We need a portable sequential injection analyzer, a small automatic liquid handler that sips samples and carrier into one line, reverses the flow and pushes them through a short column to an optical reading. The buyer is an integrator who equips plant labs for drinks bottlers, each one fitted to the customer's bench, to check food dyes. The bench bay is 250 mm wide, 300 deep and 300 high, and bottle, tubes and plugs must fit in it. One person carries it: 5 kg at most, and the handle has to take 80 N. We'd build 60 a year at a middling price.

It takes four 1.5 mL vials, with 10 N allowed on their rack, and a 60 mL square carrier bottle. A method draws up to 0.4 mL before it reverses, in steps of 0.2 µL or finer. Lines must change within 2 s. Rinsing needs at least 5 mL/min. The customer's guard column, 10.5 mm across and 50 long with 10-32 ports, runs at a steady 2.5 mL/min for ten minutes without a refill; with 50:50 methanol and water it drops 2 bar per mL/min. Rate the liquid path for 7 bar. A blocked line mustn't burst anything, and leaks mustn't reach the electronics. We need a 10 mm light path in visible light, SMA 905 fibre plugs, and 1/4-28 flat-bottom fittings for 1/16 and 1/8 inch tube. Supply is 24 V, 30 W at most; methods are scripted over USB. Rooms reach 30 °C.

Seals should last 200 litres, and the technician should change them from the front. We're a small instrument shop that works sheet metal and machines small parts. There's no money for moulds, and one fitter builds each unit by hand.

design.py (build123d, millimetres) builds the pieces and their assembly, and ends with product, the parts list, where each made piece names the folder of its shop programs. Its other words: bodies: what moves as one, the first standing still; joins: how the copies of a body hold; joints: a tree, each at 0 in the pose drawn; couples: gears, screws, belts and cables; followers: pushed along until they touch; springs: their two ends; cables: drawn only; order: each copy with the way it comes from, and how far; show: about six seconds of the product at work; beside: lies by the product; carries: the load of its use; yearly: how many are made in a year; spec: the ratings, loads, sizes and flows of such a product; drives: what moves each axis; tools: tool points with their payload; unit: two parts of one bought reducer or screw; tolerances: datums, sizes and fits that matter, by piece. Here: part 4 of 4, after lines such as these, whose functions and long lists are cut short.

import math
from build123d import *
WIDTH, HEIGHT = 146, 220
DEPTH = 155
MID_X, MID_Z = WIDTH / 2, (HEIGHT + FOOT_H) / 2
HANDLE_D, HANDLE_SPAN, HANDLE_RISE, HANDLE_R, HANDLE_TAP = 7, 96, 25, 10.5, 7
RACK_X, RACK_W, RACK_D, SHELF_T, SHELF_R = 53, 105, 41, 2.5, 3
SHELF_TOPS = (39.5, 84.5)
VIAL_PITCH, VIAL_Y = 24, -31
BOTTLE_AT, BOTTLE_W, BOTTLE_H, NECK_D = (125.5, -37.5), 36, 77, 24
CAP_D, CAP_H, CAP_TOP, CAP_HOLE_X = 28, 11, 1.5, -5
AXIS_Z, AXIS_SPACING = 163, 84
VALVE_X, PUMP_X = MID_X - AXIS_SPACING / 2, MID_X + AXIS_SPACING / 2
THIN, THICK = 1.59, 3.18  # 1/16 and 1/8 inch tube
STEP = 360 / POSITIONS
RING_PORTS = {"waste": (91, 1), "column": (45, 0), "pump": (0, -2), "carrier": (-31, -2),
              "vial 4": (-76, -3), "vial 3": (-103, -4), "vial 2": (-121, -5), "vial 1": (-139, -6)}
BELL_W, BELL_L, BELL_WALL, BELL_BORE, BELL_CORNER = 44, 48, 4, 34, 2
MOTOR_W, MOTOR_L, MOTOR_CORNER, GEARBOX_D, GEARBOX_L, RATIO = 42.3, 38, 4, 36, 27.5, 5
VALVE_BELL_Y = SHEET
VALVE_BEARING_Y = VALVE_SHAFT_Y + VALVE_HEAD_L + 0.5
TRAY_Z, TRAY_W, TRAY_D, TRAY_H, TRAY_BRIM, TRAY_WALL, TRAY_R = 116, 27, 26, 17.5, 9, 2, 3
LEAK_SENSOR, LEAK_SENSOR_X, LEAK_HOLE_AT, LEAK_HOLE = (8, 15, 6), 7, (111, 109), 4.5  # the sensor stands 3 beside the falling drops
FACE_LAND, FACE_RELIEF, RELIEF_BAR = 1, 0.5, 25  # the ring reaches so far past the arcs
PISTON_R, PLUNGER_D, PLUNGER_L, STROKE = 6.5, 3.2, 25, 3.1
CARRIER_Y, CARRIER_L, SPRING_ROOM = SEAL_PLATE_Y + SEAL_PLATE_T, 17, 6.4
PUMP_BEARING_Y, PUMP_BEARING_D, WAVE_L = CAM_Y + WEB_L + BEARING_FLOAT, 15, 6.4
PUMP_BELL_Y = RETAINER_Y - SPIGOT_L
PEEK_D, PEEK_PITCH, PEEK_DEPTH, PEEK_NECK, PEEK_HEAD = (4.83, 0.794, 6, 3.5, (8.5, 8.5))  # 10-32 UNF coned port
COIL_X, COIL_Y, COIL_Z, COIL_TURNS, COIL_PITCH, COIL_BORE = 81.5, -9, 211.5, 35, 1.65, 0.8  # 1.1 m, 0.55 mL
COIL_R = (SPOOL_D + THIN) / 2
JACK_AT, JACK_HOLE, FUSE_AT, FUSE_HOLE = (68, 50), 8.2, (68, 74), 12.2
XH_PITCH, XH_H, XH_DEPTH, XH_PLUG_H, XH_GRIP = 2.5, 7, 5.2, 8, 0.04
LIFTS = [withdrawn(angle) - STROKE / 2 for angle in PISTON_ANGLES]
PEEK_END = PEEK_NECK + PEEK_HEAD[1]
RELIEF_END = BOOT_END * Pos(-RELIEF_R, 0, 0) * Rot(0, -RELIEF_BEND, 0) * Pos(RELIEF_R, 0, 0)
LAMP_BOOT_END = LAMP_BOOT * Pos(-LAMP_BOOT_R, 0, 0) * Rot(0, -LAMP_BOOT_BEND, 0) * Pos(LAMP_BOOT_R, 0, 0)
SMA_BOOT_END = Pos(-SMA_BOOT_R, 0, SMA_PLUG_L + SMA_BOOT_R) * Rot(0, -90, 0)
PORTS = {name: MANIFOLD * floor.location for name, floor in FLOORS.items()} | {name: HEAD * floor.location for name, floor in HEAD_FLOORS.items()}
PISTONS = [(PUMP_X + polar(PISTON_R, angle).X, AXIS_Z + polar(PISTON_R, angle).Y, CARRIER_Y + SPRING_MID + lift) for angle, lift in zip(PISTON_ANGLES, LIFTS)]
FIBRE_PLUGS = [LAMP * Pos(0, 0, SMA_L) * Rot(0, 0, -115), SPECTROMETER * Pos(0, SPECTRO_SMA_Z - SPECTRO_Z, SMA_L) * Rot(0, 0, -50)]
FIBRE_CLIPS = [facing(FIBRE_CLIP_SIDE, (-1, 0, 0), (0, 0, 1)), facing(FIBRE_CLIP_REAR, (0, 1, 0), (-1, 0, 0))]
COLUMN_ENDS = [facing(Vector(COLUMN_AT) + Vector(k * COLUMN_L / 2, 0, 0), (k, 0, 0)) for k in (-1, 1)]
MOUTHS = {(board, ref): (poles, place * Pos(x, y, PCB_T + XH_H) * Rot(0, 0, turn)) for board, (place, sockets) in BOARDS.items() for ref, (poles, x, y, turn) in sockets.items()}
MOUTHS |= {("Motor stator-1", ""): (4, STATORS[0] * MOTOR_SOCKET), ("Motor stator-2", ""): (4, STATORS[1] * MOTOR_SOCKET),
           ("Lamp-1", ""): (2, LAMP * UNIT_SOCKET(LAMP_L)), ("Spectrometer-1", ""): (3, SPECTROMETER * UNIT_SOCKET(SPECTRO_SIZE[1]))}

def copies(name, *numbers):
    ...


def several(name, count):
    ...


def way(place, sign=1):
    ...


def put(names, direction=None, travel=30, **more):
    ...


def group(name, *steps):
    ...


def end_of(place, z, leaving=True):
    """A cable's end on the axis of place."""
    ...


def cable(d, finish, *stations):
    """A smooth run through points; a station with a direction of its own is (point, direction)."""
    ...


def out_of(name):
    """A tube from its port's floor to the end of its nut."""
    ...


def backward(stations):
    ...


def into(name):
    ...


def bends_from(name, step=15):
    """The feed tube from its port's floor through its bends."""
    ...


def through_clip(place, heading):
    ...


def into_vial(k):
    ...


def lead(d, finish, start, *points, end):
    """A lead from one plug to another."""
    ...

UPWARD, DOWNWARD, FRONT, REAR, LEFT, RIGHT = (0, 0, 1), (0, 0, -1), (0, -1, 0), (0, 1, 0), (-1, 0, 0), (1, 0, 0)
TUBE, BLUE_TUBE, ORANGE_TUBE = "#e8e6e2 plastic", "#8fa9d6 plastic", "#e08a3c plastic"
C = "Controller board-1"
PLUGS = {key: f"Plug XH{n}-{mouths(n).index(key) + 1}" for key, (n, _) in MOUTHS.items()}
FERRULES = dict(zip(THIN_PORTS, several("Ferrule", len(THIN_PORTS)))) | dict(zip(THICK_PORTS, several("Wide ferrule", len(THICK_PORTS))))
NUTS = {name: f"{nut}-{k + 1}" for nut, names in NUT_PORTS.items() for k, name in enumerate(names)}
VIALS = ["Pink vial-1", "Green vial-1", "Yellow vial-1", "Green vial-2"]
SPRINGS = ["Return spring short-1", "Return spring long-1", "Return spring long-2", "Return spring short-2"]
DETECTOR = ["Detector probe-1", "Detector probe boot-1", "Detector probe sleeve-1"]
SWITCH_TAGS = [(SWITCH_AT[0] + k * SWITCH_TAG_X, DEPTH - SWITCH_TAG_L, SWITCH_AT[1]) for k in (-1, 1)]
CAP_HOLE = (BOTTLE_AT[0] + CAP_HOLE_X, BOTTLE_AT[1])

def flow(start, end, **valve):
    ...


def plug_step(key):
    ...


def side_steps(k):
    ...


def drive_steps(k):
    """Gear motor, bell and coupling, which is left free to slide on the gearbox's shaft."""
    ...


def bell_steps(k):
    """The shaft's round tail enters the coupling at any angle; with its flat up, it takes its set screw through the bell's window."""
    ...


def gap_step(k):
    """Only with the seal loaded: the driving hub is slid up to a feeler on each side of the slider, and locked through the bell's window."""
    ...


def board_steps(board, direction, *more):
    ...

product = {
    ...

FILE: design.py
    "joints": [
        {"name": "valve", "type": "hinge", "on": "frame", "moves": "valve", "at": [VALVE_X, VALVE_BEARING_Y, AXIS_Z], "axis": list(REAR)},
        {"name": "valve motor", "type": "hinge", "on": "frame", "moves": "valve motor", "at": [VALVE_X, VALVE_BELL_Y + BELL_L + GEARBOX_L, AXIS_Z], "axis": list(REAR)},
        {"name": "pump", "type": "hinge", "on": "frame", "moves": "barrel", "at": [PUMP_X, PUMP_BEARING_Y, AXIS_Z], "axis": list(REAR)},
        {"name": "pump motor", "type": "hinge", "on": "frame", "moves": "pump motor", "at": [PUMP_X, PUMP_BELL_Y + BELL_L + GEARBOX_L, AXIS_Z], "axis": list(REAR)},
        *[{"name": f"piston {k + 1}", "type": "slide", "on": "barrel", "moves": f"piston {k + 1}", "at": [x, y, z], "axis": list(REAR), "range": [-STROKE / 2 - lift, STROKE / 2 - lift]}
          for k, ((x, z, y), lift) in enumerate(zip(PISTONS, LIFTS))],
    ],
    "couples": [{"follows": f"{joint} motor", "drive": joint, "ratio": RATIO, "between": [f"Motor rotor-{k}", f"Gearbox output-{k}"], "unit": True} for k, joint in ((1, "valve"), (2, "pump"))],
    "followers": [{"joint": f"piston {k}", "between": [f"Follower-{k}", "Cam-1"], "toward": 1} for k in range(1, 5)],
    "springs": [{"copy": name, "from": ["barrel", [x, CARRIER_Y, z]], "to": [f"piston {k + 1}", [x, y, z]]} for k, (name, (x, z, y)) in enumerate(zip(SPRINGS, PISTONS))],
    # 0.36 N m at 1.5 A rms x 5 x 0.9 = 1.6 N m from rest, 1.2 at speed. The valve takes 0.3, the pump 0.2; the seals' friction holds both at rest.
    "drives": [{"joint": "valve", "by": ["Motor stator-1", "Motor rotor-1"], "rated": 1.2, "peak": 1.6, "speed": 180, "brake": False},
               {"joint": "pump", "by": ["Motor stator-2", "Motor rotor-2"], "rated": 1.2, "peak": 1.6, "speed": 360, "brake": False}],
    "tools": [{"on": "Upper shelf-1", "at": [RACK_X, VIAL_Y, SHELF_TOPS[1]], "payload_kg": 0.01}],

    # Rails
    #   24 V, 2.5 A: desk adapter, jack, T 1.6 A fuse, rocker switch (the stop: it cuts both drives), controller J1. 1.2 A at most is drawn.
    #   5 V, 1 A: converter U1 on the controller, for its processor, the light barrier and the leak sensor. Each driver has a 78L05 for its own logic.
    #   12 V, 1 A: converter U2 on the controller, for the lamp (0.25 A).
    #   5 V from the computer's USB: the spectrometer, by its own socket in the rear panel.
    # Loads and inputs
    #   Valve motor, 1.5 A rms and 2.1 A peak a phase: driver 1 (TMC2226, 2 A rms, 2.8 A peak) J2, four cores; the driver hangs on controller J2, six cores.
    #   Pump motor, the same: driver 2 J2, four cores; the driver hangs on controller J3, six cores.
    #   Light barrier: sensor board J1 to controller J4, three cores. Lamp: switch Q1, controller J5, two cores. Spectrometer trigger: controller J6, three cores.
    #   Leak sensor: its own thin lead to controller J7, three cores. At the first drops the controller stops the pump.
    #   All other leads are 0.34 mm2 in JST XH plugs (3 A a pole). There is no brake and no fan.
    "cables": [
        # liquid: bottle, through the manifold, to the pump; pump, holding coil, common port
        cable(THICK, TUBE, *out_of("carrier"), (87, -40, 129), (105, -39, 112), (116, -38, 95), ((*CAP_HOLE, BOTTLE_H + CAP_TOP), DOWNWARD), ((*CAP_HOLE, 8), DOWNWARD)),
        cable(THICK, TUBE, *bends_from("pump"), *backward(bends_from("rear"))),
        cable(THIN, TUBE, *out_of("front"), (119, -38, 203), (129, -25, 205), ((COIL_X + COIL_TURNS * COIL_PITCH, COIL_Y, COIL_Z - COIL_R), REAR)),
        cable(THIN, TUBE, ((COIL_X, COIL_Y, COIL_Z - COIL_R), (0.3, -1, -0.2)), (87, -20, 202), (89, -30, 195), (85, -39, 187), *into("common")),
        # liquid: the four vials
        cable(THIN, TUBE, *out_of("vial 1"), (-7, -39, 121), (-1, -36, 105), (13, -32, 93), *into_vial(0)),
        cable(THIN, TUBE, *out_of("vial 2"), (8, -39, 109), (21, -35, 99), (36, -32, 93), *into_vial(1)),
        cable(THIN, TUBE, *out_of("vial 3"), (25, -39, 111), (37, -37, 106), (52, -34, 100), (62, -32, 93), *into_vial(2)),
        cable(THIN, TUBE, *out_of("vial 4"), (47, -39, 112), (59, -37, 106), (75, -34, 98), (85, -32, 93), *into_vial(3)),
        # liquid: to the column, and from it to the cell
        cable(THIN, BLUE_TUBE, *out_of("column"), (69, -41, 199), (83, -45, 208), (95, -50, 220), (99, -50, 232), (94, -38, 239), (85, -22, 240), (74, -12, 234),
              end_of(COLUMN_ENDS[1], PEEK_END + 0.5, False), end_of(COLUMN_ENDS[1], -PEEK_DEPTH - 3, False)),
        cable(THIN, BLUE_TUBE, end_of(COLUMN_ENDS[0], -PEEK_DEPTH - 3), end_of(COLUMN_ENDS[0], PEEK_END - 1), ((-17, -13, 228), (0, -1, -0.5)), (-14, -26, 218), (-9, -37, 206), *into("cell in")),
        # liquid: two waste lines, down the left side and back to a waste jar
        cable(THIN, ORANGE_TUBE, *out_of("waste"), (25, -37, 218), (17, -29, 224), (6, -21, 225), (-2, -13, 221), ((-2.75, -9.5, 212), DOWNWARD), ((-2.75, -9.5, 186), DOWNWARD),
              (-3, -7, 170), (-7, -3, 143), (-4, 40, 112), (-3, 110, 60), ((-3, DEPTH + 10, 30), (0, 1, -0.4))),
        cable(THIN, ORANGE_TUBE, *out_of("cell out"), (2, -39, 209), (0, -31, 219), (-2, -20, 225), (-3, -10, 222), ((-2.75, -6, 212), DOWNWARD), ((-2.75, -6, 186), DOWNWARD),
              (-3, -3, 170), (-7, 2, 143), (-4, 42, 115), (-3, 112, 62), ((-3, DEPTH + 10, 33), (0, 1, -0.4))),
        # light
        cable(3.6, "#27364f plastic", end_of(PORTS["detector"] * RELIEF_END, 0), ((150, -20, 217), (0.15, 1, -0.6)), (151, 20, 194), (149, 80, 171), ((149, 146, 158), (0, 1, -0.15)),
              ((137, 165, 139), (-0.5, 0, -0.85)), *through_clip(FIBRE_CLIPS[1], DOWNWARD), ((126, 171, 59), (-0.25, 0.6, -0.75)), end_of(FIBRE_PLUGS[1] * SMA_BOOT_END, 0, False)),
        cable(3, "#2f3f78 plastic", end_of(PORTS["lamp"] * LAMP_BOOT_END, 0), (-26, -3, 117), (-13, 24, 120), (-5, 65, 112), *through_clip(FIBRE_CLIPS[0], REAR),
              ((-2, 157, 103), (0.2, 1, -0.3)), end_of(FIBRE_PLUGS[0] * SMA_BOOT_END, 0, False)),
        # 24 V: jack, fuse, switch, controller, and the return
        cable(1.6, "red plastic", ((JACK_AT[0], DEPTH - 13, JACK_AT[1] + 2), FRONT), (JACK_AT[0], 130, 58), ((FUSE_AT[0], 133, FUSE_AT[1] - 5), UPWARD)),
        cable(1.6, "red plastic", ((FUSE_AT[0], DEPTH - 30, FUSE_AT[1]), FRONT), (68, 115, 88), (69, 122, 106), (SWITCH_TAGS[0], REAR)),
        cable(1.6, "red plastic", (SWITCH_TAGS[1], FRONT), (72, 105, 95), (60, 68, 55), end_of(MOUTHS[C, "J1"][1] * Pos(1.5 * XH_PITCH, 0, 0), XH_PLUG_H - XH_DEPTH, False)),
        cable(1.6, "black plastic", ((JACK_AT[0], DEPTH - 13, JACK_AT[1] - 2), FRONT), (60, 100, 48), (54, 68, 43), end_of(MOUTHS[C, "J1"][1] * Pos(-1.5 * XH_PITCH, 0, 0), XH_PLUG_H - XH_DEPTH, False)),
        # drivers, motors, light barrier, lamp and spectrometer
        lead(4, "grey plastic", (C, "J2"), (33, 96, 62), (32, 106, 88), end=("Driver board-1", "J1")),
        lead(4, "grey plastic", (C, "J3"), (79, 99, 60), (98, 107, 86), end=("Driver board-2", "J1")),
        lead(3.5, "black plastic", ("Driver board-1", "J2"), (42, 118, 130), (66, 110, 134), (76, 110, 150), end=("Motor stator-1", "")),
        lead(3.5, "black plastic", ("Driver board-2", "J2"), (104, 120, 130), (82, 125, 132), (69, 138, 148), end=("Motor stator-2", "")),
        lead(3, "grey plastic", ("Sensor board-1", "J1"), (40, 38, 207), (57, 45, 200), (62, 55, 160), (48, 72, 100), (34, 82, 50), end=(C, "J4")),
        lead(3, "black plastic", (C, "J5"), (26, 72, 46), (25, 86, 61), end=("Lamp-1", "")),
        lead(3, "grey plastic", (C, "J6"), (77, 72, 42), (79, 50, 44), (93, 42, 40), end=("Spectrometer-1", "")),
        # leak sensor: over the tray's brim, down in a drip loop, and through the front panel
        cable(2.5, "black plastic", ((PUMP_X + LEAK_SENSOR_X, -TRAY_D / 2, TRAY_Z + TRAY_WALL + LEAK_SENSOR[2]), UPWARD), ((128, -13, 131), RIGHT), ((134, -13, 124), DOWNWARD),
              ((134, -13, 115), DOWNWARD), ((124, -12, 105), LEFT), ((LEAK_HOLE_AT[0], -2, LEAK_HOLE_AT[1]), REAR), ((LEAK_HOLE_AT[0], 4, LEAK_HOLE_AT[1]), REAR),
              (103, 20, 88), (90, 27, 58), (80, 34, 36), (78, 47, 30), ((78, 60, 32), REAR), end_of(MOUTHS[C, "J7"][1], XH_PLUG_H - XH_DEPTH, False)),
    ],
    "order": [
        side_steps(0), side_steps(1),
        board_steps(C, UPWARD, put("USB socket-1", UPWARD, 15)), board_steps("Driver board-1", FRONT), board_steps("Driver board-2", FRONT),
        board_steps("Sensor board-1", UPWARD, put("Light barrier-1", DOWNWARD, 15)),
        group("rack", put("Lower shelf-1"), put(several("Rack post", 2), UPWARD), put("Upper shelf-1", UPWARD)),
        group("tray", put("Drip tray-1"), put("Leak sensor-1", UPWARD, 15)),
        drive_steps(0), drive_steps(1),
        group("valve spindle", put("Valve shaft-1"), put(several("Rotor pin", 3), FRONT, 10), put(["Valve bearing inner-1", "Valve bearing outer-1"], REAR, 50),
              put("Disc springs-1", REAR, 50), put(["Thrust race-1", "Thrust washer-1"], REAR, 50)),
        # The preload nut goes tight on its shoulder, and the driven hub on the shaft's; the manifold's screws later press the springs. A rotor is changed from the front.
        group("valve unit", put("Valve body-1"), put("Manifold pin-1", FRONT, 10), put("@valve spindle", REAR, 50), put("Preload nut-1", REAR, 40),
              put("Position disc-1", REAR), put("Disc screw-1", UPWARD, 20), *bell_steps(0)),
        *[group(f"piston {k} set", put(f"Follower-{k}"), put(f"Plunger-{k}", FRONT, 10)) for k in range(1, 5)],
        group("barrel set", put("Barrel-1"), put(several("Lip seal", 4), REAR, 10)),
        # The barrel's screw shuts pistons and springs in, so that they go in and out as one cartridge. All pressing is done on the bare shaft.
        group("cartridge", put("Piston carrier-1"), put(several("Barrel pin", 2), FRONT, 10), *[put(f"@piston {k} set", FRONT) for k in range(1, 5)], put(SPRINGS, FRONT),
              put("Seal plate-1", FRONT, 15), put("@barrel set", FRONT, 15), put("Barrel washer-1", FRONT, 10), put("Barrel screw-1", FRONT, 20)),
        group("pump spindle", put("Pump shaft-1"), put("Cross pin-1", RIGHT, 10), *[put([f"Pump bearing inner-{k}", f"Pump bearing outer-{k}"], REAR, 35) for k in (1, 2)]),
        group("plug", put("Sight plug-1"), put("Plug O-ring-1", REAR, 10)),
        group("plate", put("Port plate-1"), put(several("Plate O-ring", 2), FRONT, 10)),
        group("head", put("Pump head-1"), put("@plug", FRONT, 10), put("Plug pin-1", DOWNWARD, 20), put("Plate pin-1", REAR, 15), put("@plate", REAR, 15)),
        group("pump unit", put("Pump housing-1"), put(several("Head pin", 2), FRONT, 10), put("Cam pin-1", REAR, 20), put("Cam-1", FRONT, 40), put("Cam screw-1", RIGHT, 15),
              put("@pump spindle", REAR, 35), put("Wave spring-1", REAR), put("Retainer-1", REAR), put(several("Retainer screw", 2), REAR), put("@cartridge", FRONT, 35),
              put("Head O-ring-1", FRONT, 15), put("@head", FRONT, 20), put(several("Head washer", 2), FRONT, 20), put(several("Head screw", 2), FRONT, 60), *bell_steps(1), gap_step(1),
              put("Pump bracket-1", DOWNWARD), put(several("Housing screw", 2), DOWNWARD)),
        # The manifold pushes the spindle back to its working place while the coupling still slides; then the gaps are set, and the sensor board shuts the window.
        group("front", put("Front panel-1"), put("Pump seal-1", FRONT, 15), put(several("Lip nut", 2), DOWNWARD, 8), put("@rack", FRONT), put(several("Rack screw", 4), REAR), put("@valve unit", REAR, 40),
              put(several("Valve screw", 4), FRONT, 40), put("Valve rotor-1", FRONT, 15), put("Manifold-1", FRONT), put(several("Manifold washer", 3), FRONT), put(several("Manifold screw", 3), FRONT),
              gap_step(0), put("@Sensor board-1", UPWARD, 20), put(several("Sensor screw", 2), UPWARD, 15), put("@pump unit", REAR, 55), put("@tray", FRONT), put(several("Bracket screw", 2), FRONT)),
        group("rear", put("Rear panel-1"), put(several("Rear standoff", 8), REAR, 15), put(several("Thermal pad", 2), FRONT),
              put("@Driver board-1", FRONT), put("@Driver board-2", FRONT), put(several("Driver screw", 8), FRONT),
              put(["Power jack-1", "Fuse holder-1", "Power switch-1"], REAR, 35), put(["Jack nut-1", "Fuse nut-1"], FRONT, 35), put("Lamp-1", FRONT), put(several("Lamp screw", 2), REAR),
              put("Motor rest-1", FRONT), put(several("Rest screw", 4), REAR)),
        group("top", put("Top plate-1"), put("Handle-1", UPWARD), put(several("Handle washer", 2), DOWNWARD), put(several("Handle screw", 2), DOWNWARD)),
        group("coil", put("Coil spool-1"), put("Holding coil-1", in_place="wound")),
        put("Base plate-1"), put(several("Base standoff", 4), DOWNWARD, 15),
        put(f"@{C}", UPWARD), put(several("Controller screw", 4), UPWARD), put("Spectrometer-1", UPWARD), put(several("Spectrometer screw", 2), DOWNWARD),
        put("@side 1", UPWARD), put(copies("Foot", 1, 2), DOWNWARD), put(copies("Base screw", 1, 2), DOWNWARD), put("@rear", REAR), put(copies("Rear screw", 1, 2), REAR),
        put("@front", FRONT, 160), put(copies("Front screw", 1, 2), FRONT),
        *[plug_step(key) for key in PLUGS],
        put("@side 2", RIGHT), put(copies("Foot", 3, 4), DOWNWARD), put(copies("Base screw", 3, 4), DOWNWARD), put(copies("Rear screw", 3, 4), REAR), put(copies("Front screw", 3, 4), FRONT),
        put("@top", UPWARD), put(several("Top screw", 4), UPWARD),
        put(VIALS, path=[[0, 0, 36], [0, -30, 0]]),
        # The feed fitting goes in on its tube, before the coil. To remake it later, the head is drawn forward off its two screws.
        *[put(copy, path=[[0, 0, travel], [-12, 0, 0], [0, -30, 0]]) for copy, travel in ((FERRULES["rear"], 9), (NUTS["rear"], 6))],
        put("@coil", FRONT), put("Spool screw-1", RIGHT), put(several("Coil tie", 2), in_place="tied"), put("Line clip-1", LEFT),
        put("Column clip-1", UPWARD), put(several("Clip screw", 2), UPWARD),
        put(["Column-1", *several("Column cap", 2)], UPWARD), put("Column nut-1", LEFT, 12), put("Column nut-2", RIGHT, 12),
        *[put(copy, way(place), 8) for name, place in PORTS.items() if name != "rear" for copy in (FERRULES[name], NUTS[name])],
        put(DETECTOR, way(PORTS["detector"]), 40), put(["Lamp probe-1", "Lamp probe boot-1"], way(PORTS["lamp"]), 50), put(several("Fibre plug", 2), REAR, 15),
        put("Fibre clip-1", LEFT), put("Fibre clip-2", REAR), put("Bottle-1", FRONT), put("Bottle cap-1", UPWARD, 15),
    ],
    # Clockwise (positive) the pump draws 50 microlitres each from vials 1 and 2 into the coil; anticlockwise it pushes them, with carrier, to the column.
    # The column takes 2 bar for each mL/min of 50:50 methanol, so that stroke runs at 2.5 mL/min and 5 bar. The pump runs only while a slot of an open port stands in the light barrier.
    "show": [{"move": {"valve": 6 * STEP}, "seconds": 1.2}, {"move": {"pump": 180}, "seconds": 0.6}, {"move": {"valve": 5 * STEP}, "seconds": 0.3}, {"move": {"pump": 360}, "seconds": 0.6},
             {"move": {"valve": 0}, "seconds": 1}, {"move": {"pump": -90}, "seconds": 3, "steady": True}],
    "tolerances": {"together": [["Pump head", "Sight plug"]]},
    "beside": ["Bottle-1", "Bottle cap-1"],
    "carries": [{"on": ["Upper shelf-1"], "newtons": 10}],
    "spec": {"grams": 3500,
             "volts": 24, "watts": 30,
             "loads": [{"on": "Handle-1", "newtons": 80, "way": list(UPWARD), "at": [MID_X, DEPTH / 2, HEIGHT + HANDLE_RISE]}, {"in": "Manifold-1", "bar": RELIEF_BAR}, {"in": "Pump head-1", "bar": RELIEF_BAR}],
             "flows": [flow("carrier", "pump"), flow("cell in", "cell out"),
                       *[flow("common", name, open={"valve": -position * STEP % 360}, shut={"valve": (STEP - position * STEP) % 360})
                         for name, (_, position) in RING_PORTS.items() if name not in ("pump", "carrier")]]},
}
